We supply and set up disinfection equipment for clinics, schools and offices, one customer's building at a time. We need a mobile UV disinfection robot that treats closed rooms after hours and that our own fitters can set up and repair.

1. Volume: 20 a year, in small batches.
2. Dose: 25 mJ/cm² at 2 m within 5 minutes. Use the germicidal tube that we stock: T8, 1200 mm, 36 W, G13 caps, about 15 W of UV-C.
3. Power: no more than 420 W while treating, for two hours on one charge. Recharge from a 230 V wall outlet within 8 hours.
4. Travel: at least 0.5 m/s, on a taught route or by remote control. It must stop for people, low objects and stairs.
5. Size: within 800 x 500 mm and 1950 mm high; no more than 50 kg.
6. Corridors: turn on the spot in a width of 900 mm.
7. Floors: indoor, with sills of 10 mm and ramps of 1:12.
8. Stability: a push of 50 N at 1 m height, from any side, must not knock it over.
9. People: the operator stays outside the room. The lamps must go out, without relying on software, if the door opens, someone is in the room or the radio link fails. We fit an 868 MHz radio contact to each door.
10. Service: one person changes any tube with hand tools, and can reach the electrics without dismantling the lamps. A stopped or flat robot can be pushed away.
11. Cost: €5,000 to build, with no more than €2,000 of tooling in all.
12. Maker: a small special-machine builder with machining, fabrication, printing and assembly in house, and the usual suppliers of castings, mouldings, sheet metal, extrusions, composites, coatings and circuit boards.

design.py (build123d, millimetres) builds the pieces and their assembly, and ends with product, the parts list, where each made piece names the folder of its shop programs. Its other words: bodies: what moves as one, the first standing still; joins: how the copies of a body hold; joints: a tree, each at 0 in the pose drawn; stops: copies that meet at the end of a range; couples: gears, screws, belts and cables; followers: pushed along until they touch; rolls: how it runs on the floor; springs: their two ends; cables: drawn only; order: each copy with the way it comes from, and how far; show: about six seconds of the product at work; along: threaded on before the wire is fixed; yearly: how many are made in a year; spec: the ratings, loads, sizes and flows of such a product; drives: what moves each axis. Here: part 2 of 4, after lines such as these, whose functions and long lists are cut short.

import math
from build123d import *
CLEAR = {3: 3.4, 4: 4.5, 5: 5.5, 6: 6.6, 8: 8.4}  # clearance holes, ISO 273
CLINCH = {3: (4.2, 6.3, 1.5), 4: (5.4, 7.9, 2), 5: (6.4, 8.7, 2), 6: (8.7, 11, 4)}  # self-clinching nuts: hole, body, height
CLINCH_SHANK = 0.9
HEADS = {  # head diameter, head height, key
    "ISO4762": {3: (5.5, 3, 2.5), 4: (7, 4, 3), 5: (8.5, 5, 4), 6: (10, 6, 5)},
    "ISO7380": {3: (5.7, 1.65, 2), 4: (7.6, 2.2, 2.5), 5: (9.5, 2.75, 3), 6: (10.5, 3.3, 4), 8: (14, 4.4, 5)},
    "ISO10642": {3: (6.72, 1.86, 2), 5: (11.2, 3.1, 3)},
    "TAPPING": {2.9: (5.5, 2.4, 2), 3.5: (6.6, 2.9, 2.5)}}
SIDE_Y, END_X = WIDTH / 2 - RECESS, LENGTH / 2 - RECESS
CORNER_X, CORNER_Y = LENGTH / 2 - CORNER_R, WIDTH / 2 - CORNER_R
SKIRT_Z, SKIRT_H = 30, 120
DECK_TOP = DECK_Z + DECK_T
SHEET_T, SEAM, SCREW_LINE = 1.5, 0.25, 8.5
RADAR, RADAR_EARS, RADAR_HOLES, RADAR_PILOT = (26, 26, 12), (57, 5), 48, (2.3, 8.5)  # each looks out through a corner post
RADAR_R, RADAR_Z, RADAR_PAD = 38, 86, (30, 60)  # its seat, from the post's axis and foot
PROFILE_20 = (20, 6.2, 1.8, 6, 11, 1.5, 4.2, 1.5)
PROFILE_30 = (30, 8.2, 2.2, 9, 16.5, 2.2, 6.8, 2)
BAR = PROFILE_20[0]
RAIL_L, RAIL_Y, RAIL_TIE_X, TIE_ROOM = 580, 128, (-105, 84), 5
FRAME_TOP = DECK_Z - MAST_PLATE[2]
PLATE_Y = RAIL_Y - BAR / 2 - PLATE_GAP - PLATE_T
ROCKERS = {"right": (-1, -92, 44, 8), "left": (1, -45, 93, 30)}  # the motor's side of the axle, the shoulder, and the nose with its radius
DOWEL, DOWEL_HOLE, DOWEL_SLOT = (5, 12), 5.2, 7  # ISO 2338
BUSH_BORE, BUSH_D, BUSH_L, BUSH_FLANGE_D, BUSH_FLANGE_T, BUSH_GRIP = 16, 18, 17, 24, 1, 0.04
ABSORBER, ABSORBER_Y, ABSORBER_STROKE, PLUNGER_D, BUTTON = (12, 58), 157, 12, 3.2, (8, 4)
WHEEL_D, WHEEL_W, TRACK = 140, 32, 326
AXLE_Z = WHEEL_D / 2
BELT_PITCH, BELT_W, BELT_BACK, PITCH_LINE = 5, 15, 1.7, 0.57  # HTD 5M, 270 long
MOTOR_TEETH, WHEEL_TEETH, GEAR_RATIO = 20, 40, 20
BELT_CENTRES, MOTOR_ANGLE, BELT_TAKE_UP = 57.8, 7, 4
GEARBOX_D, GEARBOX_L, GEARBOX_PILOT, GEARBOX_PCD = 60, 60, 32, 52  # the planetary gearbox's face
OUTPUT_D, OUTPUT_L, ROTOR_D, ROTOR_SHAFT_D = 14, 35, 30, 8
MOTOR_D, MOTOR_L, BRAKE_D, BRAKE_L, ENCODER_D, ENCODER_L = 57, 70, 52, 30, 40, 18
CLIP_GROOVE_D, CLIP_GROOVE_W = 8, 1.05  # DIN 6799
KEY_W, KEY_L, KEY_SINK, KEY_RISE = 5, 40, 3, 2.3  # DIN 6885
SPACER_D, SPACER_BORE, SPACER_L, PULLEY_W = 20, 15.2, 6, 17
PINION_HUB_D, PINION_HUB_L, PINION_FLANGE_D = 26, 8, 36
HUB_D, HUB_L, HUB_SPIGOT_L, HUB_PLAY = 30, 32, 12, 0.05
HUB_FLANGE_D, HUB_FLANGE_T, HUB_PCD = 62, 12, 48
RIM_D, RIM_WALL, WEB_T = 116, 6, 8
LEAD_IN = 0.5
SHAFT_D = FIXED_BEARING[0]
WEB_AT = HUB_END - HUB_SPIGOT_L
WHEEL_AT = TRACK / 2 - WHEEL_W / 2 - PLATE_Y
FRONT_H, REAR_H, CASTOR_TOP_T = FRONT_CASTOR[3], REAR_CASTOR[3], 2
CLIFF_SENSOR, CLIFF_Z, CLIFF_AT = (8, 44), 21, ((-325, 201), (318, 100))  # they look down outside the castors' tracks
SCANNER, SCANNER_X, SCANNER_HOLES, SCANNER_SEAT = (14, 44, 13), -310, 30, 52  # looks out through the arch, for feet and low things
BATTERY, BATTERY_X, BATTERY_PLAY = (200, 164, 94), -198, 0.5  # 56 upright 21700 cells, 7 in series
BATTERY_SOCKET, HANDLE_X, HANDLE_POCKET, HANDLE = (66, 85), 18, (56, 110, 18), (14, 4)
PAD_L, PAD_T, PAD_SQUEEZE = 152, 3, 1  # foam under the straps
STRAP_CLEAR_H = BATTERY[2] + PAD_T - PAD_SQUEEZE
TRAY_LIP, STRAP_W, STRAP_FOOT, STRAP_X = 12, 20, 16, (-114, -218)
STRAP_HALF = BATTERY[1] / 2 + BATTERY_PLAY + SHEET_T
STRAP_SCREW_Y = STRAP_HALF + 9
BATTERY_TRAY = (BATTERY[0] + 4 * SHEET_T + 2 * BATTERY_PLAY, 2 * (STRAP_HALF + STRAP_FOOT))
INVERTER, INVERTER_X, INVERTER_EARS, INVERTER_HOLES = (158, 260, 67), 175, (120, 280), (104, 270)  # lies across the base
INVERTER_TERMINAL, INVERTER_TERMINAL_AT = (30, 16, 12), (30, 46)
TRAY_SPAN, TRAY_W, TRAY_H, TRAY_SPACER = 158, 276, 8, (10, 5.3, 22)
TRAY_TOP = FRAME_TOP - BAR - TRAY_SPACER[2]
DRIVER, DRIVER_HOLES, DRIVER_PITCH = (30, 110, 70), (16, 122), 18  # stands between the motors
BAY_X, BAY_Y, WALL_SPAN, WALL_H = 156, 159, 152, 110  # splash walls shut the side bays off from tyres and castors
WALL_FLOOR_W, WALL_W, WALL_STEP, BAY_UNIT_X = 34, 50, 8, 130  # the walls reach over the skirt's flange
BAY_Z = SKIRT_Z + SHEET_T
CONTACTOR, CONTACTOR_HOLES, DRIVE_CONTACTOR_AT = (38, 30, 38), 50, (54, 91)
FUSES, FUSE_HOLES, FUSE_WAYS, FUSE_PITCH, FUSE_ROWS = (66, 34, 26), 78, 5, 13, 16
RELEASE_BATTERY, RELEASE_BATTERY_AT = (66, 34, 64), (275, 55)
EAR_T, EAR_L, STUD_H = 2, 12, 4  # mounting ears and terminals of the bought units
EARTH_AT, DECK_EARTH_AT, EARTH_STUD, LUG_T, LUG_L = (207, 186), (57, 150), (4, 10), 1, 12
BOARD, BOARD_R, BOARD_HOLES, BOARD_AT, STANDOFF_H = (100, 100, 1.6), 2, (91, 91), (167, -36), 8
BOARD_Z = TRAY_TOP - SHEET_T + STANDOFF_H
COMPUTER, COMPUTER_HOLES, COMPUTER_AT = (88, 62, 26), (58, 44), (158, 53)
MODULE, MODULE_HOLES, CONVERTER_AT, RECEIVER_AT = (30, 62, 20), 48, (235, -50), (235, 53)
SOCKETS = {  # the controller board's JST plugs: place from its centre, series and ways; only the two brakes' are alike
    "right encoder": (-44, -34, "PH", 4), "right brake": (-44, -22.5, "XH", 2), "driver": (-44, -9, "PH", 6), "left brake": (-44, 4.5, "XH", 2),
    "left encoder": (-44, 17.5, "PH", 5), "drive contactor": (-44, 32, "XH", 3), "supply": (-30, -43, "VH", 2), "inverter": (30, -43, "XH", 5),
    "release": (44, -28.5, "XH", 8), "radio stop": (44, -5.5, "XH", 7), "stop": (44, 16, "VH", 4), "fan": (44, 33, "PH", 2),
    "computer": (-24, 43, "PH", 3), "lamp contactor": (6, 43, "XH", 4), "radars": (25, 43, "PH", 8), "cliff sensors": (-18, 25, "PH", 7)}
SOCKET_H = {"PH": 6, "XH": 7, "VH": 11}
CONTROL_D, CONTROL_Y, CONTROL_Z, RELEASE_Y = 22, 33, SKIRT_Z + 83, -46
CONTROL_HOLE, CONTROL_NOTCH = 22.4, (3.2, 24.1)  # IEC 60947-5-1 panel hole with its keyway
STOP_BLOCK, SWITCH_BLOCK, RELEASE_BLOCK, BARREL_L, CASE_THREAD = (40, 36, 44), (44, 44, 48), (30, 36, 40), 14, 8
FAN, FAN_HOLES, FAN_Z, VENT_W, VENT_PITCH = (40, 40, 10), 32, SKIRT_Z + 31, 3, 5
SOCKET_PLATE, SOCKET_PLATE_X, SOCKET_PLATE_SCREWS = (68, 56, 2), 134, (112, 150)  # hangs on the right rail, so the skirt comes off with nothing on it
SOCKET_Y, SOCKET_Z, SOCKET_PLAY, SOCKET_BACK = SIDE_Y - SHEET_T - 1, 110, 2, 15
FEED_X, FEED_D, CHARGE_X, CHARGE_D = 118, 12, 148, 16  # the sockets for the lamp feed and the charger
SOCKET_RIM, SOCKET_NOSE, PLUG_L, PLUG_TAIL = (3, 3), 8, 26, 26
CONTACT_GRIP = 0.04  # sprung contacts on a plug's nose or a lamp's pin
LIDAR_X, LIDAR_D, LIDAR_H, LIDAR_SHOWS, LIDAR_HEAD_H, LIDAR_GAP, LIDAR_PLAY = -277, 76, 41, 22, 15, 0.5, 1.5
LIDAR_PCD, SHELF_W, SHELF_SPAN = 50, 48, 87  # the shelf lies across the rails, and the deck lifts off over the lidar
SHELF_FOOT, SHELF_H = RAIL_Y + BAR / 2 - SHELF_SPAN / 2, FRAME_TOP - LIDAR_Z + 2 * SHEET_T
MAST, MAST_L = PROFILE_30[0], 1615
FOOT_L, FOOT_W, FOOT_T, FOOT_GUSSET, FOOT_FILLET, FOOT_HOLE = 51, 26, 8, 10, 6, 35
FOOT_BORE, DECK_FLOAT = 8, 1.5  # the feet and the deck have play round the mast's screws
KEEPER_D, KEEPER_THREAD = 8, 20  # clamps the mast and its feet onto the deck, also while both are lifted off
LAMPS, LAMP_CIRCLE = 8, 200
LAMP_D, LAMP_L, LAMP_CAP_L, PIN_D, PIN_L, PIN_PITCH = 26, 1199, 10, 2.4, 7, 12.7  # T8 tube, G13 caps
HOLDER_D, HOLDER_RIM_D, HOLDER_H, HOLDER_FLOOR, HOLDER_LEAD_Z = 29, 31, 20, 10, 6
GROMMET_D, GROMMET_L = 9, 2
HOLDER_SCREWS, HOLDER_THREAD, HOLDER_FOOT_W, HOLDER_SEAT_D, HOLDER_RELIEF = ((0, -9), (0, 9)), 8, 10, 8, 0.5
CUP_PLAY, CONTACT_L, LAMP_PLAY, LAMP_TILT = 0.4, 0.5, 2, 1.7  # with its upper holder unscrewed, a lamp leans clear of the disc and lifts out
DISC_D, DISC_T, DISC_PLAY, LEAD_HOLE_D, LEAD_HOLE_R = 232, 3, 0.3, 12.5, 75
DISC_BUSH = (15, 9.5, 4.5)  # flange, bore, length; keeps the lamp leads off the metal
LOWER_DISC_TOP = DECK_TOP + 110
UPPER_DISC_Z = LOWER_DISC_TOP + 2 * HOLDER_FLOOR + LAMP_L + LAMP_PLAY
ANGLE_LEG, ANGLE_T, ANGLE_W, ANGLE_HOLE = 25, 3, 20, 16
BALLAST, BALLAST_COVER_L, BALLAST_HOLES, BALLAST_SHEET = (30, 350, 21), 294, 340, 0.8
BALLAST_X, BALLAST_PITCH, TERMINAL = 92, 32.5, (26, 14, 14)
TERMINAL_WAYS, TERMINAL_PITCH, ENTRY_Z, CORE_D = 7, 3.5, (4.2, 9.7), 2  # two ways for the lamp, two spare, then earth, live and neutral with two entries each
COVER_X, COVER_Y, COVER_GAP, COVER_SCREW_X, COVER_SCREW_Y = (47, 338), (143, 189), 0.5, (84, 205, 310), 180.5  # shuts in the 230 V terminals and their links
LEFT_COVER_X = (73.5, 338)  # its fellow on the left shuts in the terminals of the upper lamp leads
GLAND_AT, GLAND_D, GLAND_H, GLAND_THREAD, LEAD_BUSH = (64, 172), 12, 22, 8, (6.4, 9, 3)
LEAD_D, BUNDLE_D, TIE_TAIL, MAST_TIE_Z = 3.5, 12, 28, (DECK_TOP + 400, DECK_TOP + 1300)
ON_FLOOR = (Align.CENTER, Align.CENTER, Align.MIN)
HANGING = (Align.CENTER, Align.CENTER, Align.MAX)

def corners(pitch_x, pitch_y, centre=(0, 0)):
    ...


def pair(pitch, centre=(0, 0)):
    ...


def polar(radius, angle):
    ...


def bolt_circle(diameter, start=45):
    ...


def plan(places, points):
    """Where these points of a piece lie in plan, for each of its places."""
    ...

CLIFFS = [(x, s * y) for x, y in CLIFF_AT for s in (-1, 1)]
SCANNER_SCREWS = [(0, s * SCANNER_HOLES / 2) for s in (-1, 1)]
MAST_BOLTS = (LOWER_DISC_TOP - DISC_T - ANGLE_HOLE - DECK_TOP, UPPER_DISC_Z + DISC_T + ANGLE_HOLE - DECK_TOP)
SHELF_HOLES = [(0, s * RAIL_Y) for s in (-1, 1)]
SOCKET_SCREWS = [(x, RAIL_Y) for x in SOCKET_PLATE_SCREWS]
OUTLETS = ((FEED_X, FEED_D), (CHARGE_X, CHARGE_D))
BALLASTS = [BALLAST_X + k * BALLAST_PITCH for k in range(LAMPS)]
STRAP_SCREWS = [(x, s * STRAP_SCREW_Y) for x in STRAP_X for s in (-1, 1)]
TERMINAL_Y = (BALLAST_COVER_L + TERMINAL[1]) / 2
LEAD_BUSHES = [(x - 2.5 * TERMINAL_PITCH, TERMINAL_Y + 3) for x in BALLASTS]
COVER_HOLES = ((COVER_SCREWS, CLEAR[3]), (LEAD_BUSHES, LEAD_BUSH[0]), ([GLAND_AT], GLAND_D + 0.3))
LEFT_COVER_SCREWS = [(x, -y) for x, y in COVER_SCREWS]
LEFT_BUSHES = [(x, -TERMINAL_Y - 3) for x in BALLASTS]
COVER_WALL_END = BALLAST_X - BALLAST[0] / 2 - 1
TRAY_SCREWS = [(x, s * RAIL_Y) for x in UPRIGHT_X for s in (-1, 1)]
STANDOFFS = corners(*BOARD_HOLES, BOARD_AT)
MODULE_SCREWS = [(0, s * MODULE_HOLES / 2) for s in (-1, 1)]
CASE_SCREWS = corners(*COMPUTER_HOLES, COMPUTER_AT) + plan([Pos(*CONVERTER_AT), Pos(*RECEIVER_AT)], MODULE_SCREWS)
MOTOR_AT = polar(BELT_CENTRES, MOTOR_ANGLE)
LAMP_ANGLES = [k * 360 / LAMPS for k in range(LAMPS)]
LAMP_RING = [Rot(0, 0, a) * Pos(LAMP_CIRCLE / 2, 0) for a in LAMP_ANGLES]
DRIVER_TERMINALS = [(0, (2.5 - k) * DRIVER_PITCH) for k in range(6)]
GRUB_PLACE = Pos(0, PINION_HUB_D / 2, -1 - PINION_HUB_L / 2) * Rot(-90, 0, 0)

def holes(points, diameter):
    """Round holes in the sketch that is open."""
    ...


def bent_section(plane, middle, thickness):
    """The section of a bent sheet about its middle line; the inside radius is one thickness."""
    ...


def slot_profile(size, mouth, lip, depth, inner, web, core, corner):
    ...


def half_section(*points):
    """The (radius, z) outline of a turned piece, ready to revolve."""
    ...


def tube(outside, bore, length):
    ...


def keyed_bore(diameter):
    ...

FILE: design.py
# ---------------------------------------------------------------- trays and brackets

def hat(span, height, foot):
    """The middle line of a sheet that bridges this outside span and height on two feet."""
    leg, top, low = (span - SHEET_T) / 2, height - SHEET_T / 2, SHEET_T / 2
    return [(-span / 2 - foot, low), (-leg, low), (-leg, top), (leg, top), (leg, low), (span / 2 + foot, low)]


def trough(span, height):
    """The middle line of a sheet with both ends bent up."""
    wall, low = (span - SHEET_T) / 2, SHEET_T / 2
    return [(-wall, height), (-wall, low), (wall, low), (wall, height)]


def battery_tray_line():
    return trough(BATTERY_TRAY[0], TRAY_LIP)


def wall_line():
    return trough(WALL_SPAN, WALL_H)


def strap_line():
    return hat(2 * STRAP_HALF, STRAP_CLEAR_H + SHEET_T, STRAP_FOOT)


def tray_line():
    return trough(TRAY_SPAN, TRAY_H)


def shelf_line():
    return hat(SHELF_SPAN, SHELF_H, SHELF_FOOT)


def make_battery_tray():
    with BuildPart() as tray:
        extrude(bent_section(Plane.XZ, battery_tray_line(), SHEET_T), amount=BATTERY[1] / 2, both=True)
        with BuildSketch():
            with Locations(*[(x - BATTERY_X, 0) for x in STRAP_X]):
                Rectangle(STRAP_W, BATTERY_TRAY[1])
            holes([(x - BATTERY_X, y) for x, y in STRAP_SCREWS], CLEAR[4])
        extrude(amount=SHEET_T)
    return tray.part


def make_battery_strap():
    with BuildPart() as strap:
        extrude(bent_section(Plane.YZ, strap_line(), SHEET_T), amount=STRAP_W / 2, both=True)
        with Locations((0, STRAP_SCREW_Y), (0, -STRAP_SCREW_Y)):
            Hole(CLEAR[4] / 2)
    return strap.part


def make_electronics_tray():
    with BuildPart() as tray:
        extrude(bent_section(Plane.XZ, tray_line(), SHEET_T), amount=TRAY_W / 2, both=True)
        for points, diameter in ((TRAY_SCREWS, CLINCH[5][0]), (STANDOFFS, CLINCH[3][0]), (CASE_SCREWS, CLEAR[3])):
            with Locations(*[(x - INVERTER_X, y) for x, y in points]):
                Hole(diameter / 2)
    return tray.part


def make_splash_wall():
    with BuildPart() as wall:
        extrude(bent_section(Plane.XZ.offset(WALL_FLOOR_W / 2), wall_line(), SHEET_T), amount=WALL_W, dir=(0, 1, 0))
        with Locations((0, WALL_FLOOR_W / 2)):
            Box(WALL_SPAN, WALL_W, WALL_STEP, align=(Align.CENTER, Align.MIN, Align.MIN), mode=Mode.SUBTRACT)
        fillet(wall.edges().filter_by(Axis.X).group_by(Axis.Z)[-1], 4)
        with Locations(*pair(CONTACTOR_HOLES, (BAY_UNIT_X - BAY_X, 0)), *pair(FUSE_HOLES, (BAY_X - BAY_UNIT_X, 0))):
            Hole(CLEAR[4] / 2)
    return wall.part


def make_lidar_shelf():
    with BuildPart() as shelf:
        extrude(bent_section(Plane.YZ, shelf_line(), SHEET_T), amount=SHELF_W / 2, both=True)
        with Locations(*SHELF_HOLES):
            Hole(CLEAR[5] / 2)
        with Locations(*bolt_circle(LIDAR_PCD)):
            Hole(CLEAR[3] / 2)
    return shelf.part


def socket_plate_line():
    """From the rail's inner edge outward and down; z = 0 is the rail's top."""
    half = SOCKET_PLATE[2] / 2
    return [(RAIL_Y - BAR / 2, half), (SOCKET_Y - half, half), (SOCKET_Y - half, SOCKET_PLATE[2] - SOCKET_PLATE[1])]


def make_socket_plate():
    with BuildPart() as plate:
        extrude(bent_section(Plane.YZ.offset(SOCKET_PLATE_X), socket_plate_line(), SOCKET_PLATE[2]), amount=SOCKET_PLATE[0] / 2, both=True)
        fillet(plate.edges().filter_by(Axis.Y).group_by(Axis.Z)[0], 4)
        with Locations(*SOCKET_SCREWS):
            Hole(CLEAR[5] / 2)
        for x, d in OUTLETS:
            with Locations(Pos(x, SOCKET_Y, SOCKET_Z - FRAME_TOP) * Rot(90, 0, 0)):
                Hole(d / 2 + 0.15)
    return plate.part


def make_terminal_cover():
    """A shallow box, open toward the ballasts, on whose cases its edge lies; z = 0 is the deck."""
    (x0, x1), (y0, y1), half, bend, top = COVER_X, COVER_Y, SHEET_T / 2, 2 * SHEET_T, BALLAST[2] + SHEET_T / 2
    ends = [(x0 + half, COVER_GAP), (x0 + half, top), (x1 - half, top), (x1 - half, COVER_GAP)]
    outer = [(y0, top), (y1 - half, top), (y1 - half, COVER_GAP)]
    inner = [(y0 + bend, top), (y0 - bend + half, top), (y0 - bend + half, COVER_GAP)]
    with BuildPart() as cover:
        extrude(bent_section(Plane.XZ.offset(-y0), ends, SHEET_T), amount=y1 - bend - y0, dir=(0, 1, 0))
        extrude(bent_section(Plane.YZ.offset(x0 + bend), outer, SHEET_T), amount=x1 - x0 - 2 * bend, dir=(1, 0, 0))
        extrude(bent_section(Plane.YZ.offset(x0 + bend), inner, SHEET_T), amount=COVER_WALL_END - x0 - bend, dir=(1, 0, 0))
        for points, diameter in COVER_HOLES:
            with Locations(*points):
                Hole(diameter / 2)
    return cover.part


def make_lead_cover():
    """The left ends' cover, also open toward the ballasts; z = 0 is the deck."""
    (x0, x1), (y0, y1), half, bend, top = LEFT_COVER_X, COVER_Y, SHEET_T / 2, 2 * SHEET_T, BALLAST[2] + SHEET_T / 2
    ends = [(x0 + half, COVER_GAP), (x0 + half, top), (x1 - half, top), (x1 - half, COVER_GAP)]
    outer = [(-y0, top), (half - y1, top), (half - y1, COVER_GAP)]
    with BuildPart() as cover:
        extrude(bent_section(Plane.XZ.offset(y0), ends, SHEET_T), amount=y1 - bend - y0, dir=(0, -1, 0))
        extrude(bent_section(Plane.YZ.offset(x0 + bend), outer, SHEET_T), amount=x1 - x0 - 2 * bend, dir=(1, 0, 0))
        for points, diameter in ((LEFT_COVER_SCREWS, CLEAR[3]), (LEFT_BUSHES, LEAD_BUSH[0])):
            with Locations(*points):
                Hole(diameter / 2)
    return cover.part


def make_controller_board():
    with BuildPart() as board:
        with BuildSketch():
            RectangleRounded(*BOARD[:2], BOARD_R)
            holes(corners(*BOARD_HOLES), 3.2)
        extrude(amount=BOARD[2])
    return board.part


# ---------------------------------------------------------------- tower

def make_mast():
    with BuildPart() as mast:
        extrude(slot_profile(*PROFILE_30), amount=MAST_L)
        Hole(KEEPER_D / 2, KEEPER_THREAD)
        with Locations(*[Pos(0, 0, z) * Rot(0, 90, 0) for z in MAST_BOLTS]):
            Hole(CLEAR[6] / 2)
    return mast.part


def foot_section():
    root = FOOT_T + FOOT_GUSSET
    with BuildSketch() as section:
        Polygon((0, 0), (FOOT_L, 0), (FOOT_L, FOOT_T), (root, FOOT_T), (FOOT_T, root), (FOOT_T, FOOT_L), (0, FOOT_L), align=None)
        fillet([v for v in section.vertices() if math.isclose(v.X + v.Y, root + FOOT_T)], FOOT_FILLET)
    return section.sketch


def make_mast_foot():
    with BuildPart() as foot:
        extrude(Plane.XZ * foot_section(), amount=FOOT_W / 2, both=True)
        with Locations(Pos(FOOT_HOLE, 0, 0), Pos(0, 0, FOOT_HOLE) * Rot(0, 90, 0)):
            Hole(FOOT_BORE / 2)
    return foot.part


def make_disc_bracket():
    with BuildPart() as bracket:
        with BuildSketch(Plane.XZ):
            Polygon((0, 0), (ANGLE_LEG, 0), (ANGLE_LEG, ANGLE_T), (ANGLE_T, ANGLE_T), (ANGLE_T, ANGLE_LEG), (0, ANGLE_LEG), align=None)
        extrude(amount=ANGLE_W / 2, both=True)
        with Locations((ANGLE_HOLE, 0, 0)):
            Hole(CLEAR[4] / 2)
        with Locations(Pos(0, 0, ANGLE_HOLE) * Rot(0, 90, 0)):
            Hole(CLEAR[6] / 2)
    return bracket.part


def make_lamp_disc():
    with BuildPart() as disc:
        with BuildSketch():
            Circle(DISC_D / 2)
            RectangleRounded(MAST + 2 * DISC_PLAY, MAST + 2 * DISC_PLAY, PROFILE_30[-1], mode=Mode.SUBTRACT)
            holes(pair(MAST + 2 * ANGLE_HOLE), CLEAR[4])
            holes(plan(LAMP_RING, HOLDER_SCREWS), CLEAR[3] + DISC_PLAY)
            holes([polar(LEAD_HOLE_R, a) for a in LAMP_ANGLES], LEAD_HOLE_D)
        extrude(amount=DISC_T)
    return disc.part


# ---------------------------------------------------------------- bought: lamps, ballasts and lidar

def make_lamp_tube():
    """The glass, with an electrode stem in each end."""
    glass, wall, stem = LAMP_D / 2, 1, 22
    with BuildPart() as part:
        revolve(half_section((0, LAMP_CAP_L), (glass, LAMP_CAP_L), (glass, LAMP_L - LAMP_CAP_L), (0, LAMP_L - LAMP_CAP_L)))
        revolve(half_section((4, LAMP_CAP_L + wall), (glass - wall, LAMP_CAP_L + wall), (glass - wall, LAMP_L - LAMP_CAP_L - wall), (4, LAMP_L - LAMP_CAP_L - wall),
                             (2, LAMP_L - LAMP_CAP_L - stem), (0, LAMP_L - LAMP_CAP_L - stem), (0, LAMP_CAP_L + stem), (2, LAMP_CAP_L + stem)), mode=Mode.SUBTRACT)
    return part.part


def make_lamp_cap():
    with BuildPart() as cap:
        Cylinder(LAMP_D / 2, LAMP_CAP_L, align=ON_FLOOR)
        chamfer(cap.edges().sort_by(Axis.Z)[0], 1)
        with Locations(*pair(PIN_PITCH)):
            Cylinder(PIN_D / 2, PIN_L, align=HANGING)
    return cap.part


def make_lamp_holder():
    """Push-on G13 cup on a narrow foot with two brass inserts; its lead leaves toward the mast through a grommet."""
    cup, body, rim, seat, floor = LAMP_D / 2 + CUP_PLAY, HOLDER_D / 2, HOLDER_RIM_D / 2, HOLDER_SEAT_D / 2, HOLDER_FLOOR - HOLDER_RELIEF
    with BuildPart() as holder:
        revolve(half_section((0, HOLDER_RELIEF), (body, HOLDER_RELIEF), (body, HOLDER_H - 2), (rim, HOLDER_H - 2), (rim, HOLDER_H), (cup + LEAD_IN, HOLDER_H),
                             (cup, HOLDER_H - LEAD_IN), (cup, floor), (seat, floor), (seat, HOLDER_FLOOR), (0, HOLDER_FLOOR)))
        with BuildSketch():
            SlotOverall(HOLDER_D - 1, HOLDER_FOOT_W, rotation=90)
        extrude(amount=HOLDER_RELIEF)
        with BuildSketch(Plane.YZ.offset(-body - GROMMET_L)), Locations((0, HOLDER_LEAD_Z)):
            Circle(GROMMET_D / 2)
        extrude(amount=GROMMET_L + 0.8)
        fillet(holder.edges().sort_by(Axis.X)[0], 1)
        with Locations(*[(x, y, floor) for x, y in pair(PIN_PITCH)]):
            Hole((PIN_D - CONTACT_GRIP) / 2, CONTACT_L)  # sprung contacts
            with Locations((0, 0, -CONTACT_L)):
                Cylinder(PIN_D / 2 + CUP_PLAY, PIN_L, align=HANGING, mode=Mode.SUBTRACT)
        with Locations(*HOLDER_SCREWS):
            Hole(3 / 2, HOLDER_THREAD)
    return holder.part


def make_ballast():
    width, length, height = BALLAST
    with BuildPart() as ballast:
        Box(width, BALLAST_COVER_L, height, align=ON_FLOOR)
        fillet(ballast.edges().filter_by(Axis.Y).group_by(Axis.Z)[-1], 2)
        with BuildSketch():
            RectangleRounded(width, length, 3)
            with Locations((0, length / 2), (0, -length / 2)):
                SlotCenterToCenter(length - BALLAST_HOLES, CLEAR[4], rotation=90, mode=Mode.SUBTRACT)
        extrude(amount=BALLAST_SHEET)
    return ballast.part


def make_ballast_terminal():
    with BuildPart() as block:
        Box(*TERMINAL, align=ON_FLOOR)
        with Locations((0, -4, TERMINAL[2])), GridLocations(TERMINAL_PITCH, 0, TERMINAL_WAYS, 1):
            Box(TERMINAL_PITCH - 1, 3, 1.5, align=ON_FLOOR)  # release buttons
        with BuildSketch(Plane.XZ.offset(-TERMINAL[1] / 2)):
            with Locations(*[(0, z) for z in ENTRY_Z]), GridLocations(TERMINAL_PITCH, 0, TERMINAL_WAYS, 1):
                Rectangle(CORE_D + 0.4, CORE_D + 0.4)  # wire entries
        extrude(amount=3, mode=Mode.SUBTRACT)
    return block.part


def make_lidar_base():
    height = LIDAR_H - LIDAR_HEAD_H
    with BuildPart() as base:
        Cylinder(LIDAR_D / 2, height, align=ON_FLOOR)
        fillet(base.edges().sort_by(Axis.Z)[-1], 2)
        with Locations((0, 0, height)):
            Hole(25 / 2, 12)  # the head's bearing
        with Locations(*bolt_circle(LIDAR_PCD)):
            Hole(3 / 2, 8)
    return base.part


def make_lidar_head():
    neck = 4
    with BuildPart() as head:
        with Locations((0, 0, neck)):
            Cylinder(LIDAR_D / 2 - 1, LIDAR_HEAD_H - neck, align=ON_FLOOR)
        fillet(head.edges().sort_by(Axis.Z)[-1], 8)
        with Locations((0, 0, LIDAR_GAP)):
            Cylinder(LIDAR_D / 2 - 4, neck, align=ON_FLOOR)
        with Locations((0, 0, -12)):
            Cylinder(24.9 / 2, 13, align=ON_FLOOR)
        with BuildSketch(Plane.YZ.offset(LIDAR_D / 2)):  # laser and receiver
            with Locations(*pair(28, (0, 7.5))):
                Circle(2.5)
        extrude(amount=-8, mode=Mode.SUBTRACT)
    return head.part


# ---------------------------------------------------------------- bought: drive and castors

def make_gearbox():
    with BuildPart() as gearbox:
        Cylinder(GEARBOX_D / 2, GEARBOX_L, align=HANGING)
        Cylinder(GEARBOX_PILOT / 2, 3, align=ON_FLOOR)
        chamfer(gearbox.edges().sort_by(Axis.Z)[-1], LEAD_IN)
        with Locations((0, 0, -14)):
            Cylinder(46 / 2, 38, align=HANGING, mode=Mode.SUBTRACT)  # ring gear
        Hole(OUTPUT_D / 2 + 0.05, 15)
        Hole(ROTOR_SHAFT_D / 2 + 1)
        with Locations(*bolt_circle(GEARBOX_PCD, 0)):
            Hole(5 / 2, 12)
    return gearbox.part


def make_gearbox_output():
    with BuildPart() as output:
        with Locations((0, 0, -14.1)):
            Cylinder(OUTPUT_D / 2, OUTPUT_L + 14.1, align=ON_FLOOR)
            Cylinder(44 / 2, 7, align=HANGING)  # planet carrier
            with PolarLocations(13.5, 3):
                Cylinder(16 / 2, 37.8, align=HANGING)
        with BuildSketch(Plane.YZ):
            with Locations((0, OUTPUT_L - 14)):
                SlotOverall(25, KEY_W, rotation=90)
        extrude(amount=OUTPUT_D / 2 + KEY_W - KEY_SINK)
    return output.part


def make_motor_stator():
    with BuildPart() as stator:
        Cylinder(MOTOR_D / 2, MOTOR_L, align=HANGING)
        with Locations((0, 0, -MOTOR_L / 2)):
            Cylinder(ROTOR_D / 2 + 0.5, MOTOR_L - 20, mode=Mode.SUBTRACT)
        Hole(ROTOR_SHAFT_D / 2 + 0.05)
    return stator.part


def make_motor_rotor():
    with BuildPart() as rotor:
        with Locations((0, 0, -MOTOR_L / 2)):
            Cylinder(ROTOR_D / 2, MOTOR_L - 20.2)
        Cylinder(ROTOR_SHAFT_D / 2, 38, align=ON_FLOOR)  # sun gear
        Cylinder(ROTOR_SHAFT_D / 2, MOTOR_L + BRAKE_L + ENCODER_L / 2, align=HANGING)
    return rotor.part


def motor_can(diameter, length, bore_depth):
    with BuildPart() as can:
        Cylinder(diameter / 2, length, align=HANGING)
        Hole(ROTOR_SHAFT_D / 2 + 0.2, bore_depth)
    return can.part


def make_motor_brake():
    return motor_can(BRAKE_D, BRAKE_L, BRAKE_L)


def make_motor_encoder():
    return motor_can(ENCODER_D, ENCODER_L, ENCODER_L - 4)

def pulley_radius(teeth):
    return teeth * BELT_PITCH / (2 * math.pi) - PITCH_LINE


def pulley_section(teeth):
    with BuildSketch() as section:
        Circle(pulley_radius(teeth))
        with PolarLocations(pulley_radius(teeth) - 0.5, teeth):
            Circle(1.6, mode=Mode.SUBTRACT)
    return section.sketch


def make_wheel_pulley():
    with BuildPart() as pulley:
        extrude(pulley_section(WHEEL_TEETH), amount=PULLEY_W)
        extrude(keyed_bore(SHAFT_D), amount=PULLEY_W, mode=Mode.SUBTRACT)
    return pulley.part


def make_motor_pulley():
    with BuildPart() as pulley:
        extrude(pulley_section(MOTOR_TEETH), amount=PULLEY_W)
        with Locations((0, 0, -0.5), (0, 0, PULLEY_W + 0.5)):
            Cylinder(PINION_FLANGE_D / 2, 1)
        with Locations((0, 0, -1)):
            Cylinder(PINION_HUB_D / 2, PINION_HUB_L, align=HANGING)
        extrude(keyed_bore(OUTPUT_D), amount=2 * PULLEY_W, both=True, mode=Mode.SUBTRACT)
        with Locations(GRUB_PLACE):
            Hole(4 / 2, PINION_HUB_D / 2)
    return pulley.part


def belt_loop(grow):
    big, small = pulley_radius(WHEEL_TEETH) + grow, pulley_radius(MOTOR_TEETH) + grow
    leave = math.degrees(math.acos((big - small) / BELT_CENTRES))
    on_big = [Vector(polar(big, a)) for a in (leave, 180, -leave)]
    on_small = [Vector(polar(small, a)) + (BELT_CENTRES, 0) for a in (-leave, 0, leave)]
    with BuildSketch() as loop:
        with BuildLine():
            ThreePointArc(*on_big)
            Line(on_big[-1], on_small[0])
            ThreePointArc(*on_small)
            Line(on_small[-1], on_big[0])
        make_face()
    return loop.sketch


def make_belt():
    """Its teeth aren't drawn"""
    with BuildPart() as belt:
        extrude(belt_loop(BELT_BACK), amount=BELT_W / 2, both=True)
        extrude(belt_loop(0), amount=BELT_W / 2, both=True, mode=Mode.SUBTRACT)
    return belt.part


def make_wheel_rim():
    with BuildPart() as rim:
        add(tube(RIM_D, RIM_D - 2 * RIM_WALL, WHEEL_W))
        with BuildSketch(Plane.XY.offset(WEB_AT - WHEEL_AT)):
            Circle(RIM_D / 2)
            holes([(0, 0)], HUB_D)
            holes(bolt_circle(HUB_PCD), CLEAR[6])
            holes([polar(41, 45 * k) for k in range(8)], 16)
        extrude(amount=WEB_T)
    return rim.part


def make_tyre():
    with BuildPart() as tyre:
        Cylinder(WHEEL_D / 2, WHEEL_W, align=ON_FLOOR)
        fillet(tyre.edges().filter_by(GeomType.CIRCLE), 5)
        Hole(RIM_D / 2)
    return tyre.part


def make_key():
    with BuildPart() as key:
        with BuildSketch(Plane.YZ):
            SlotOverall(KEY_L, KEY_W, rotation=90)
        extrude(amount=KEY_W)
    return key.part


def castor_top(castor):
    *_, size, pitch, race = castor
    with BuildPart() as top:
        with BuildSketch():
            RectangleRounded(size, size, 6)
            holes(corners(pitch, pitch), CLEAR[5])
        extrude(amount=-CASTOR_TOP_T)
        Cylinder(race / 2, 8, align=HANGING)  # ball race
        Cylinder(10 / 2, 13, align=HANGING)  # king pin
        with Locations((0, 0, -13)):
            Cylinder(18 / 2, 2, align=HANGING)
    return top.part


def castor_fork(castor):
    diameter, width, trail, height, *_, race = castor
    axle, inside, crown = diameter / 2 - height, width + 1, race / 2 - 5
    with BuildPart() as fork:
        with BuildSketch(Plane.XZ):
            Polygon((-crown, -12), (trail - 6, axle - 6), (trail + 7, axle - 6), (trail + 7, axle + 6), (crown, -12), align=None)
        extrude(amount=inside / 2 + 2, both=True)
        Box(2 * diameter, inside, 2 * height, mode=Mode.SUBTRACT)
        with Locations((0, 0, -8.05)):
            Cylinder(race / 2, 4.9, align=HANGING)
        Hole(10.1 / 2)
        with Locations(Pos(trail, 0, axle) * Rot(90, 0, 0)):
            Cylinder(6 / 2, inside + 6)
    return fork.part


def castor_wheel(castor):
    diameter, width, *_ = castor
    with BuildPart() as wheel:
        Cylinder(diameter / 2, width)
        fillet(wheel.edges().filter_by(GeomType.CIRCLE), width // 3)
        Hole(6.1 / 2)
    return wheel.part


def make_shock_absorber():
    """Threaded all along; its own spring runs the plunger out of the lower end."""
    with BuildPart() as body:
        Cylinder(ABSORBER[0] / 2, ABSORBER[1], align=ON_FLOOR)
        chamfer(body.edges().filter_by(GeomType.CIRCLE), LEAD_IN)
        Hole(PLUNGER_D / 2 + 0.05, 3 * ABSORBER_STROKE)
    return body.part


def make_absorber_plunger():
    with BuildPart() as plunger:
        Cylinder(BUTTON[0] / 2, BUTTON[1], align=ON_FLOOR)
        fillet(plunger.edges().sort_by(Axis.Z)[0], 3)
        Cylinder(PLUNGER_D / 2, BUTTON[1] + 2.5 * ABSORBER_STROKE, align=ON_FLOOR)
    return plunger.part


def make_pivot_bush():
    with BuildPart() as bush:
        Cylinder(BUSH_FLANGE_D / 2, BUSH_FLANGE_T, align=HANGING)
        Cylinder((BUSH_D + BUSH_GRIP) / 2, BUSH_L, align=HANGING)
        Hole(BUSH_BORE / 2)
    return bush.part


# ---------------------------------------------------------------- bought: electrics

def eared_unit(size, ears, screws, studs=()):
    """A cased unit on a base plate with screw holes, and its terminals on top."""
    with BuildPart() as unit:
        Box(*size, align=ON_FLOOR)
        fillet(unit.edges().filter_by(Axis.Z), 3)
        with BuildSketch():
            RectangleRounded(*ears, 3)
            holes(screws, CLEAR[4])
        extrude(amount=EAR_T)
        for x, y in studs:
            with Locations((x, y, size[2])):
                Cylinder(4, STUD_H, align=ON_FLOOR)
    return unit.part


def make_battery():
    with BuildPart() as battery:
        Box(*BATTERY, align=ON_FLOOR)
        fillet(battery.edges(), 3)
        with Locations(*[(BATTERY[0] / 2, s * BATTERY_SOCKET[0], BATTERY_SOCKET[1]) for s in (-1, 1)]):
            Box(2 * STUD_H, 18, 10)  # keyed sockets for power and for the charger
        with Locations((HANDLE_X, 0, BATTERY[2])):
            Box(*HANDLE_POCKET, align=HANGING, mode=Mode.SUBTRACT)
            Box(HANDLE[0], HANDLE_POCKET[1], HANDLE[1], align=HANGING)
    return battery.part


def make_strap_pad():
    with BuildPart() as pad:
        Box(STRAP_W, PAD_L, PAD_T, align=HANGING)
    return pad.part


def make_inverter():
    with BuildPart() as inverter:
        add(eared_unit(INVERTER, INVERTER_EARS, corners(*INVERTER_HOLES)))
        with Locations((0, 0, INVERTER[2])), GridLocations(10, 0, 13, 1):
            Box(6, INVERTER[1], 8, mode=Mode.SUBTRACT)  # cooling ribs
        with Locations(*[(INVERTER_TERMINAL_AT[0], s * (INVERTER[1] + INVERTER_TERMINAL[1]) / 2, INVERTER_TERMINAL_AT[1]) for s in (-1, 1)]):
            Box(*INVERTER_TERMINAL)  # battery terminals, mains terminals
    return inverter.part


def make_motor_driver():
    return eared_unit(DRIVER, (DRIVER[0], DRIVER[1] + 2 * EAR_L), corners(*DRIVER_HOLES), DRIVER_TERMINALS)


def make_contactor():
    return eared_unit(CONTACTOR, (CONTACTOR[0] + 2 * EAR_L, CONTACTOR[1]), pair(CONTACTOR_HOLES), [(-12, 0), (0, 0), (12, 0)])


def make_fuse_block():
    with BuildPart() as block:
        add(eared_unit(FUSES, (FUSES[0] + 2 * EAR_L, FUSES[1]), pair(FUSE_HOLES)))
        with Locations((0, 0, FUSES[2])), GridLocations(FUSE_PITCH, 0, FUSE_WAYS, 1):
            Box(8, FUSE_ROWS + 8, STUD_H, align=ON_FLOOR)  # two-pole terminals
    return block.part


def make_release_battery():
    return eared_unit(RELEASE_BATTERY, (RELEASE_BATTERY[0] + 2 * EAR_L, RELEASE_BATTERY[1]), pair(FUSE_HOLES))


def make_radar():
    """Its antennas face -z."""
    with BuildPart() as radar:
        Box(*RADAR, align=ON_FLOOR)
        with BuildSketch():
            RectangleRounded(RADAR_EARS[0], RADAR[1], 3)
            holes(pair(RADAR_HOLES), CLEAR[3])
        extrude(amount=RADAR_EARS[1])
    return radar.part


def tapped_case(size, screws, depth, diameter=3):
    with BuildPart() as case:
        Box(*size, align=ON_FLOOR)
        fillet(case.edges().filter_by(Axis.Z), 3)
        with Locations(*screws):
            Hole(diameter / 2, depth)
    return case.part


def make_cliff_sensor():
    """Threaded all along; its lens is at z = 0."""
    with BuildPart() as sensor:
        Cylinder(CLIFF_SENSOR[0] / 2, CLIFF_SENSOR[1], align=ON_FLOOR)
        chamfer(sensor.edges().filter_by(GeomType.CIRCLE), LEAD_IN)
    return sensor.part


def make_obstacle_scanner():
    with BuildPart() as scanner:
        add(tapped_case(SCANNER, SCANNER_SCREWS, CASE_THREAD))
        with BuildSketch(Plane.YZ.offset(-SCANNER[0] / 2)), Locations((0, SCANNER[2] / 2)):
            SlotOverall(SCANNER_HOLES + 4, 6)  # its window
        extrude(amount=0.5, mode=Mode.SUBTRACT)
    return scanner.part


def make_computer():
    with BuildPart() as computer:
        add(tapped_case(COMPUTER, corners(*COMPUTER_HOLES), CASE_THREAD))
        with Locations((0, 8, COMPUTER[2])), GridLocations(0, 6, 1, 7):
            Box(COMPUTER[0], 3, 8, mode=Mode.SUBTRACT)  # cooling ribs
    return computer.part


def make_module():
    """The case of the converter and of the radio stop's receiver."""
    return tapped_case(MODULE, MODULE_SCREWS, CASE_THREAD)


def add_barrel_key():
    """Lies in the panel's keyway."""
    Box(CONTROL_NOTCH[0] - 0.4, CONTROL_NOTCH[1] - CONTROL_HOLE / 2 - 0.3, SHEET_T - 0.2, align=(Align.CENTER, Align.MIN, Align.MAX))


def make_stop_button():
    with BuildPart() as button:
        revolve(half_section((0, -BARREL_L), (CONTROL_D / 2, -BARREL_L), (CONTROL_D / 2, 0), (15, 0), (15, 6), (10, 6), (10, 14), (20, 16), (20, 26), (0, 26)))
        fillet(button.edges().sort_by(Axis.Z)[-1], 6)
        add_barrel_key()
    return button.part


def make_stop_contacts():
    return tapped_case(STOP_BLOCK, [(0, 0)], BARREL_L, CONTROL_D)


def make_switch_knob():
    with BuildPart() as knob:
        Cylinder(CONTROL_D / 2, BARREL_L, align=HANGING)
        Cylinder(18, 8, align=ON_FLOOR)
        Box(10, 32, 22, align=ON_FLOOR)
        fillet(knob.edges().group_by(Axis.Z)[-1], 3)
        add_barrel_key()
    return knob.part


def make_main_switch():
    return tapped_case(SWITCH_BLOCK, [(0, 0)], BARREL_L, CONTROL_D)


def make_release_switch():
    return tapped_case(RELEASE_BLOCK, [(0, 0)], BARREL_L, CONTROL_D)


def make_fan():
    with BuildPart() as fan:
        with BuildSketch():
            RectangleRounded(*FAN[:2], 3)
            holes([(0, 0)], FAN[0] - 3)
            holes(corners(FAN_HOLES, FAN_HOLES), CLEAR[3])
            Circle(9)
            with PolarLocations(14, 7):
                Rectangle(11, 2)
        extrude(amount=FAN[2])
    return fan.part


def make_antenna():
    with BuildPart() as antenna:
        Cylinder(5, 28, align=ON_FLOOR)
        fillet(antenna.edges().sort_by(Axis.Z)[-1], 4)
        Cylinder(6 / 2, 10, align=HANGING)
    return antenna.part


def add_socket(d):
    """A panel socket's rim, and its thread toward -z."""
    Cylinder(d / 2 + SOCKET_RIM[0], SOCKET_RIM[1], align=ON_FLOOR)
    Cylinder(d / 2, SOCKET_BACK, align=HANGING)


def add_angled_plug(d):
    """Its face is at z = 0, and its lead leaves toward +y."""
    radius = d / 2 + 2
    Cylinder(radius, PLUG_L, align=ON_FLOOR)
    with Locations(Pos(0, 0, PLUG_L - radius) * Rot(-90, 0, 0)):
        Cone(radius - 1, radius - 3, PLUG_TAIL, align=ON_FLOOR)


def make_charging_socket():
    with BuildPart() as body:
        add_socket(CHARGE_D)
        with Locations((0, 0, SOCKET_RIM[1])):
            Cylinder(CHARGE_D / 2 - 2, SOCKET_NOSE + 1, align=HANGING, mode=Mode.SUBTRACT)
    return body.part


def make_charging_plug():
    with BuildPart() as plug:
        add_angled_plug(CHARGE_D)
        Cylinder((CHARGE_D + CONTACT_GRIP) / 2 - 2, SOCKET_NOSE, align=HANGING)
    return plug.part


def make_deck_socket():
    with BuildPart() as body:
        add_socket(FEED_D)
        Cylinder(FEED_D / 2, SOCKET_RIM[1] + SOCKET_NOSE, align=ON_FLOOR)
    return body.part


def make_deck_plug():
    """Its coupling nut is drawn as one with it"""
    with BuildPart() as plug:
        add_angled_plug(FEED_D)
        Cylinder(FEED_D / 2, SOCKET_NOSE + 1, align=ON_FLOOR, mode=Mode.SUBTRACT)
    return plug.part


def make_feed_gland():
    """Its thread points to -z; its cap squeezes a seal onto the cable."""
    thread, bore = GLAND_D / 2, 3
    with BuildPart() as body:
        revolve(half_section((0, -GLAND_THREAD), (thread, -GLAND_THREAD), (thread, 5.5), (8.4, 5.5), (8.4, 16), (thread, GLAND_H), (0, GLAND_H)))
        with BuildSketch():
            RegularPolygon(15 / 2, 6, major_radius=False)
        extrude(amount=3.5)
        Hole(bore)
    return body.part


def make_lead_bush():
    shank, flange, length = LEAD_BUSH
    with BuildPart() as bush:
        Cylinder(flange / 2, 1, align=ON_FLOOR)
        Cylinder((shank + CONTACT_GRIP) / 2, length, align=HANGING)
        Hole(LEAD_D / 2 + 0.1)
    return bush.part


def make_disc_bush():
    """Lines a lead's hole in a lamp disc."""
    flange, bore, length = DISC_BUSH
    with BuildPart() as bush:
        Cylinder(flange / 2, 1, align=ON_FLOOR)
        Cylinder((LEAD_HOLE_D + CONTACT_GRIP) / 2, length, align=HANGING)
        Hole(bore / 2)
    return bush.part


def make_earth_lug():
    with BuildPart() as lug:
        with BuildSketch():
            with Locations((-LUG_L / 2, 0)):
                SlotCenterToCenter(LUG_L, 9)
            holes([(0, 0)], CLEAR[4])
        extrude(amount=LUG_T)
        with Locations((-LUG_L, 0, 0)):
            Cylinder(2.5, STUD_H, align=ON_FLOOR)  # crimp barrel
    return lug.part


def make_mast_tie():
    """Keeps the leads in the mast's slots."""
    with BuildPart() as tie:
        with BuildSketch():
            RectangleRounded(MAST + 2, MAST + 2, PROFILE_30[-1] + 1)
            with Locations((-MAST / 2, 2 - MAST / 2)):
                Rectangle(4, 4, align=(Align.MAX, Align.MIN))
                Rectangle(TIE_TAIL / 2, 1, align=(Align.MAX, Align.MIN))
            RectangleRounded(MAST, MAST, PROFILE_30[-1], mode=Mode.SUBTRACT)
        extrude(amount=1.5, both=True)
    return tie.part


def make_rail_tie():
    """Keeps the cables on and under a rail, away from the tyre."""
    with BuildPart() as tie:
        with BuildSketch(Plane.YZ):
            RectangleRounded(BAR + 2, BAR + 2 * TIE_ROOM + 1.6, PROFILE_20[-1] + 1)
            RectangleRounded(BAR, BAR + 2 * TIE_ROOM, PROFILE_20[-1], mode=Mode.SUBTRACT)
            with Locations((0, -BAR / 2 - TIE_ROOM)):
                Rectangle(4, 4, align=(Align.CENTER, Align.MAX))
        extrude(amount=1.5, both=True)
    return tie.part


def make_cable_tie():
    with BuildPart() as tie:
        with BuildSketch():
            Circle(BUNDLE_D / 2 + 1)
            with Locations((BUNDLE_D / 2, 0)):
                Rectangle(4, 4, align=(Align.MIN, Align.CENTER))
                Rectangle(TIE_TAIL, 1, align=(Align.MIN, Align.CENTER))
            holes([(0, 0)], BUNDLE_D)
        extrude(amount=1.5, both=True)
    return tie.part


# ---------------------------------------------------------------- standard parts

def screw(standard, d, length):
    """Origin under the head (on top of a countersunk one), shank toward -z."""
    head_d, head_h, key = HEADS[standard][d]
    r, rim, c = d / 2, head_d / 2, d / 10
    tip = [(0, -length), (r - c, -length), (r, c - length)]
    with BuildPart() as part:
        with BuildSketch(Plane.XZ):
            with BuildLine():
                if standard == "ISO10642":
                    Polyline(*tip, (r, -head_h), (rim, 0), (0, 0), close=True)
                elif standard == "ISO4762":
                    Polyline(*tip, (r, 0), (rim, 0), (rim, head_h - c), (rim - c, head_h), (0, head_h), close=True)
                else:
                    Polyline((0.7 * key, head_h), (0, head_h), *tip, (r, 0), (rim, 0), (rim, 0.15 * head_h))
                    RadiusArc((rim, 0.15 * head_h), (0.7 * key, head_h), -rim)
            make_face()
        revolve()
        with BuildSketch(part.faces().sort_by(Axis.Z)[-1]):
            RegularPolygon(key / 2, 6, major_radius=False)
        extrude(amount=-0.6 * head_h, mode=Mode.SUBTRACT)
    return part.part


def make_set_screw():
    with BuildPart() as part:
        Cylinder(4 / 2, 6, align=HANGING)
        chamfer(part.edges().sort_by(Axis.Z)[0], 0.45)
        with BuildSketch():
            RegularPolygon(1, 6, major_radius=False)
        extrude(amount=-2.3, mode=Mode.SUBTRACT)
    return part.part


def nut(d, flats, height, collar=0):
    with BuildPart() as part:
        with BuildSketch():
            RegularPolygon(flats / 2, 6, major_radius=False)
        extrude(amount=height)
        Cylinder(flats / 2 - 0.3, height + collar, align=ON_FLOOR)
        Hole(d / 2)
    return part.part


def clinch_nut(d):
    shank, body, height = CLINCH[d]
    with BuildPart() as part:
        Cylinder(body / 2, height, align=ON_FLOOR)
        Cylinder(shank / 2, CLINCH_SHANK, align=HANGING)
        Hole(d / 2)
    return part.part


def clinch_stud(diameter, length):
    with BuildPart() as stud:
        Cylinder(diameter / 2, length, align=ON_FLOOR)
        chamfer(stud.edges().sort_by(Axis.Z)[-1], 0.12 * diameter)
    return stud.part


def make_dowel():
    with BuildPart() as dowel:
        Cylinder(DOWEL[0] / 2, DOWEL[1], align=ON_FLOOR)
        chamfer(dowel.edges().filter_by(GeomType.CIRCLE), LEAD_IN)
    return dowel.part


def rubber_foot(diameter, height):
    with BuildPart() as foot:
        Cone(0.42 * diameter, diameter / 2, height, align=HANGING)
    return foot.part


def slot_nut(profile, d):
    """Slides into the profile's end, along y; z = 0 is the profile's face."""
    _, mouth, lip, depth, inner, *_ = profile
    neck, shoulder = mouth / 2 - 0.2, inner / 2 - 0.5
    flank = [(neck, -0.5), (neck, -lip), (shoulder, -lip), (shoulder, -lip - depth / 4), (0.6 * shoulder, 0.8 - depth)]
    with BuildPart() as part:
        with BuildSketch(Plane.XZ):
            Polygon(*[(-x, z) for x, z in flank], *reversed(flank), align=None)
        extrude(amount=d, both=True)
        Hole(d / 2)
    return part.part


def bearing_ring(bearing, outer):
    bore, outside, width = bearing
    race = bore + 0.32 * (outside - bore)
    return tube(outside, race + 0.1, width) if outer else tube(race, bore, width)


def make_shaft_clip():
    with BuildPart() as clip:
        with BuildSketch():
            Circle(CLIP_GROOVE_D)
            holes([(0, 0)], CLIP_GROOVE_D)
            Rectangle(CLIP_GROOVE_D, 0.82 * CLIP_GROOVE_D, align=(Align.MIN, Align.CENTER), mode=Mode.SUBTRACT)
        extrude(amount=1)
    return clip.part


# ---------------------------------------------------------------- wiring

def rounded(path, radius):
    """(point, direction) along a path whose corners are rounded to this radius, or as far as its legs allow."""
    points = [Vector(p) for p in path]
    legs = [b - a for a, b in zip(points, points[1:])]
    ways = [leg.normalized() for leg in legs]
    wanted = [0, *(radius * math.tan(math.radians(u.get_angle(v)) / 2) for u, v in zip(ways, ways[1:])), 0]
    share = [min(1, leg.length / max(a + b, 1)) for leg, a, b in zip(legs, wanted, wanted[1:])]
    stations = [(points[0], ways[0])]
    for k in range(1, len(legs)):
        reach = wanted[k] * min(share[k - 1], share[k])
        stations += [(points[k] - ways[k - 1] * reach, ways[k - 1]), (points[k] + ways[k] * reach, ways[k])]
    stations.append((points[-1], ways[-1]))
    return [s for s, after in zip(stations, stations[1:]) if (after[0] - s[0]).length > 1] + stations[-1:]


def laid(diameter, finish, stations, bodies=()):
    """The first stations ride on these bodies, the others on the frame."""
    riders = [*bodies, *["frame"] * len(stations)]
    return {"d": diameter, "finish": finish, "through": [[body, list(point), list(way)] for body, (point, way) in zip(riders, stations)]}


def cable(diameter, finish, *path, bend=3.5):
    return laid(diameter, finish, rounded(path, bend * diameter))


def over_deck(*points):
    return [(x, y, DECK_TOP + height) for x, y, height in points]


def bundled(before, bundle, strand, after):
    """A lamp lead that joins a bundle as one of its eight strands, and leaves it again."""
    across, up = polar(0 if strand == 0 else (BUNDLE_D - LEAD_D) / 2 - 0.1, strand * 360 / (LAMPS - 1))
    middle = []
    for point, way in bundle:
        side = way.cross(Vector(0, 0, 1)).normalized()
        middle.append((point + side * across + side.cross(way) * up, way))
    (first, way_in), (last, way_out) = middle[0], middle[-1]
    head, tail = rounded([*before, first - way_in * 16, first], LOOSE), rounded([last, last + way_out * 18, *after], LOOSE)
    return laid(LEAD_D, PALE, head[:-1] + middle + tail[1:])


PALE, LOOSE = "#dfe8ee plastic", 40
TERMINAL_TOP, ENTRY_Y = DECK_TOP + BALLAST_SHEET + TERMINAL[2], LEAD_BUSHES[0][1]
NEAR_BUNDLE = rounded(over_deck((8, -84, 44), (50, -92, 45), (105, -62, 48), (150, -8, 50), (210, 2, 52), (238, -52, 61)), 2 * LOOSE)
FAR_BUNDLE = rounded(over_deck((105, 55, 45), (150, 62, 34), (205, 42, 33), (258, 62, 40), (272, 95, 54), (255, 105, 80)), 2 * LOOSE)
TIES = [NEAR_BUNDLE[k] for k in (0, 2, 5, -1)] + [FAR_BUNDLE[k] for k in (2, 3, -1)]
TIES += [(NEAR_BUNDLE[5][0] - NEAR_BUNDLE[5][1] * 10, NEAR_BUNDLE[5][1])]
SLOT_SEATS = ((1.9, 9.3), (1.9, 13), (-1.9, 13), (-1.9, 9.3))  # four leads in each side slot of the mast
ARCHES = (48, 52, 40, 60)  # heights above the upper disc


def through_disc(angle, z, beyond):
    """A lead leaves its holder toward the mast and turns through the disc."""
    turn = polar(LEAD_HOLE_R - 2.5, angle)
    return [(*polar((LAMP_CIRCLE - HOLDER_D) / 2 - GROMMET_L, angle), z), (*turn, z), (*turn, beyond)]


def upper_lead(k):
    """Over an arch, down the mast's slot and by the near bundle to its ballast."""
    angle, (x, depth), apex = LAMP_ANGLES[k], SLOT_SEATS[k % 4], UPPER_DISC_Z + DISC_T + ARCHES[k % 4]
    side, inner = 1 if angle < 180 else -1, 3 * (13 - depth)
    x, y = side * x, side * depth
    path = through_disc(angle, UPPER_DISC_Z - HOLDER_LEAD_Z, apex)
    path += [(3 * x, side * 36, apex), (x, side * 20, apex - 24), (x, y, UPPER_DISC_Z + DISC_T + 2 + inner), (x, y, UPPER_DISC_Z - 20),
             (x, y, LOWER_DISC_TOP + 20), (x, y, LOWER_DISC_TOP - 20 - inner)]
    path += over_deck((x, -34, 70 - inner), (-26, -62, 54 - inner / 2)) if side < 0 else over_deck((x, 48, 72 - inner), (-56, 36, 64 - inner), (-56, -62, 50 - inner / 2))
    reach = BALLASTS[k] - NEAR_BUNDLE[-1][0].X
    fan = over_deck((BALLASTS[k] - 0.72 * reach + 18, -114, 64 - 3 * (k % 3)), (BALLASTS[k], -ENTRY_Y, 60), (BALLASTS[k], -ENTRY_Y, 30))
    return bundled(path, NEAR_BUNDLE, k, [*fan, (BALLASTS[k], -ENTRY_Y, TERMINAL_TOP)])


def lower_lead(k):
    """Round the mast and by the far bundle to the other end of the same ballast."""
    path = through_disc(LAMP_ANGLES[k], LOWER_DISC_TOP + HOLDER_LEAD_Z, DECK_TOP + 76)
    path += over_deck(*{0: [(52, 38, 60)], 1: [(66, 50, 54)], 3: [(0, 66, 78)], 4: [(-30, 62, 82), (20, 62, 72)], 5: [(25, -44, 76), (50, 35, 64)],
                        6: [(48, -30, 72), (55, 38, 58)], 7: [(58, 35, 54)]}.get(k, []))
    x, top = LEAD_BUSHES[k][0], (150, 138, 126, 114, 108, 114, 128, 108)[k]
    fan = [((x + 235) / 2, 112, top), (x, ENTRY_Y, top - 20)] if k < 4 else [(x - 8, 132, top), (x, ENTRY_Y + 10, top - 16), (x, ENTRY_Y, 52)]
    return bundled(path, FAR_BUNDLE, k, [*over_deck(*fan), (x, ENTRY_Y, TERMINAL_TOP)])


def mains_entry(k, core, level):
    """The way into the lower (0) or upper (1) entry of a ballast's earth (0), live (1) or neutral (2); the earth is bonded to the case."""
    x, y, height = BALLASTS[k] + (core + 1) * TERMINAL_PITCH, TERMINAL_Y + TERMINAL[1] / 2, BALLAST_SHEET + ENTRY_Z[level]
    return over_deck((x, y + 14 - 3 * core, height), (x, y, height))


def mains_link(k, core):
    """Loops the 230 V feed on from one ballast to the next, under the terminal cover."""
    return cable(CORE_D, CORES[core], *mains_entry(k, core, 0)[::-1], *mains_entry(k + 1, core, 1))


def feed_core(core):
    """From the gland to the first ballast; the earth goes by way of the deck's stud."""
    x, y = GLAND_AT[0] + 1.2 * (2 * core - 3), GLAND_AT[1]
    start = over_deck((x, y, COVER_TOP - GLAND_THREAD), (x, y, 6.5)) if core else over_deck((*DECK_LUG, 2.5), (DECK_LUG[0] + 4, 175, 3))
    return cable(CORE_D, CORES[core], *start, *mains_entry(0, core, 1))


def socket(name, z=None):
    x, y, series, _ = SOCKETS[name]
    return BOARD_AT[0] + x, BOARD_AT[1] + y, z or BOARD_Z + BOARD[2] + SOCKET_H[series]


def into(name, z):
    """The end of a cable that comes down from this height into a plug of the controller board."""
    return socket(name, z), socket(name)


def fuse(k, row, z=None):
    """Way k of the fuse block; row -1 is its plus, row 1 the common minus, and row 0 takes a two-core cable to both."""
    return BAY_UNIT_X + (k - FUSE_WAYS // 2) * FUSE_PITCH, row * FUSE_ROWS / 2 - BAY_Y, z or BAY_Z + FUSES[2] + STUD_H


def drive_contactor(k, z=None):
    return DRIVE_CONTACTOR_AT[0] + 12 * k, DRIVE_CONTACTOR_AT[1], z or SKIRT_Z + CONTACTOR[2] + STUD_H


def lamp_contactor(k, z=None):
    return BAY_UNIT_X + 12 * k, BAY_Y, z or BAY_Z + CONTACTOR[2] + STUD_H


def inverter(side, k, z=None, out=-4):
    """Terminal k (-1 or 1) of the battery side (-1) or the mains side (1): on its top, or at height z and so far out from its face."""
    x, y = INVERTER_X + INVERTER_TERMINAL_AT[0] + k * INVERTER_TERMINAL[0] / 4, INVERTER[1] / 2 + INVERTER_TERMINAL[1] + out
    return x, side * y, z or ENTRY_MID + INVERTER_TERMINAL[2] / 2


def driver(k, z=None):
    return *DRIVER_TERMINALS[k], z or SKIRT_Z + DRIVER[2] + STUD_H


def motor_lead(diameter, finish, side, y, rise, terminal):
    """Arches from a motor to the driver, which leaves slack for the rocker's swing."""
    way = ROCKERS[side][0]
    start, top = [(way * (MOTOR_X - x), y, MOTOR_Z + z) for x, z in (polar(MOTOR_D / 2, 60), polar(MOTOR_D / 2 + rise, 60))]
    stations = rounded([start, top, driver(terminal, top[2]), driver(terminal)], 3.5 * diameter)
    return laid(diameter, finish, stations[:1] + stations[2:], [f"{side} rocker"])


def slack_lead(diameter, finish, side, end, rise, *path):
    """Leaves the end face of a brake or an encoder along the motor's axis, and hangs free as far as the path."""
    way = ROCKERS[side][0]
    start = Vector(way * MOTOR_X, way * end, MOTOR_Z + rise), Vector(0, way, 0)
    return laid(diameter, finish, [start, *rounded(path, 3.5 * diameter)], [f"{side} rocker"])


def pack_lead(diameter, finish, side, k, *path):
    """From a socket of the battery across the rocker's pivot, and back under the rail; k is 1 for the outer one of two."""
    y, x, lane = side * (BATTERY_SOCKET[0] + 4.5 * k), -74 - 4 * k, side * (RAIL_Y + 3.5 * k)
    return cable(diameter, finish, (PACK_X, y, PACK_Z), (x, y, PACK_Z), (x, lane, UNDER_RAIL), (100, lane, UNDER_RAIL), *path)


def radar(sx, sy, k):
    """The end of a cable that comes down into the radar in this corner; k is 1 or -1, for its two leads."""
    x, y = polar(RADAR_R - RADAR[2] + 3.5, 45 + 12 * k)
    return [(sx * (CORNER_X + x), sy * (CORNER_Y + y), z) for z in (FRAME_TOP, SKIRT_Z + RADAR_Z + RADAR[0] / 2)]


def cliff_lead(k, *path):
    x, y = CLIFFS[k]
    return cable(3, GREY, (x, y, CLIFF_Z + CLIFF_SENSOR[1]), (x, y, 77), *path, *into("cliff sensors", path[-1][2]))


RED, BLACK, GREY, BLUE, EARTH = "red plastic", "black rubber", "grey plastic", "blue plastic", "green plastic"
MOTOR_X, MOTOR_Z = MOTOR_AT[0], AXLE_Z + MOTOR_AT[1]
BRAKE_END = GEARBOX_L + MOTOR_L + BRAKE_L - PLATE_Y
ENCODER_END = BRAKE_END + ENCODER_L
UNDER_FRAME, UNDER_RAIL, OVER_FRAME, OVER_TRAY = FRAME_TOP - BAR - 2, FRAME_TOP - BAR - 2.5, FRAME_TOP + 2.4, TRAY_TOP + 10
PACK_X, PACK_Z = BATTERY_X + BATTERY[0] / 2 + STUD_H, SKIRT_Z + SHEET_T + BATTERY_SOCKET[1]
ENTRY_MID, SOCKET_END = SKIRT_Z + INVERTER_TERMINAL_AT[1], SOCKET_Y - SOCKET_BACK
MODULE_TOP, PANEL_X, COVER_TOP = TRAY_TOP + MODULE[2], END_X - SHEET_T, BALLAST[2] + SHEET_T
FEED_Y, CHARGE_Y = [SOCKET_Y + SOCKET_RIM[1] + PLUG_L - d / 2 - 2 for _, d in OUTLETS]
CORES, DECK_LUG, FLOOR_LUG = (EARTH, "brown plastic", BLUE), (DECK_EARTH_AT[0] + LUG_L, DECK_EARTH_AT[1]), (EARTH_AT[0] + LUG_L, EARTH_AT[1])
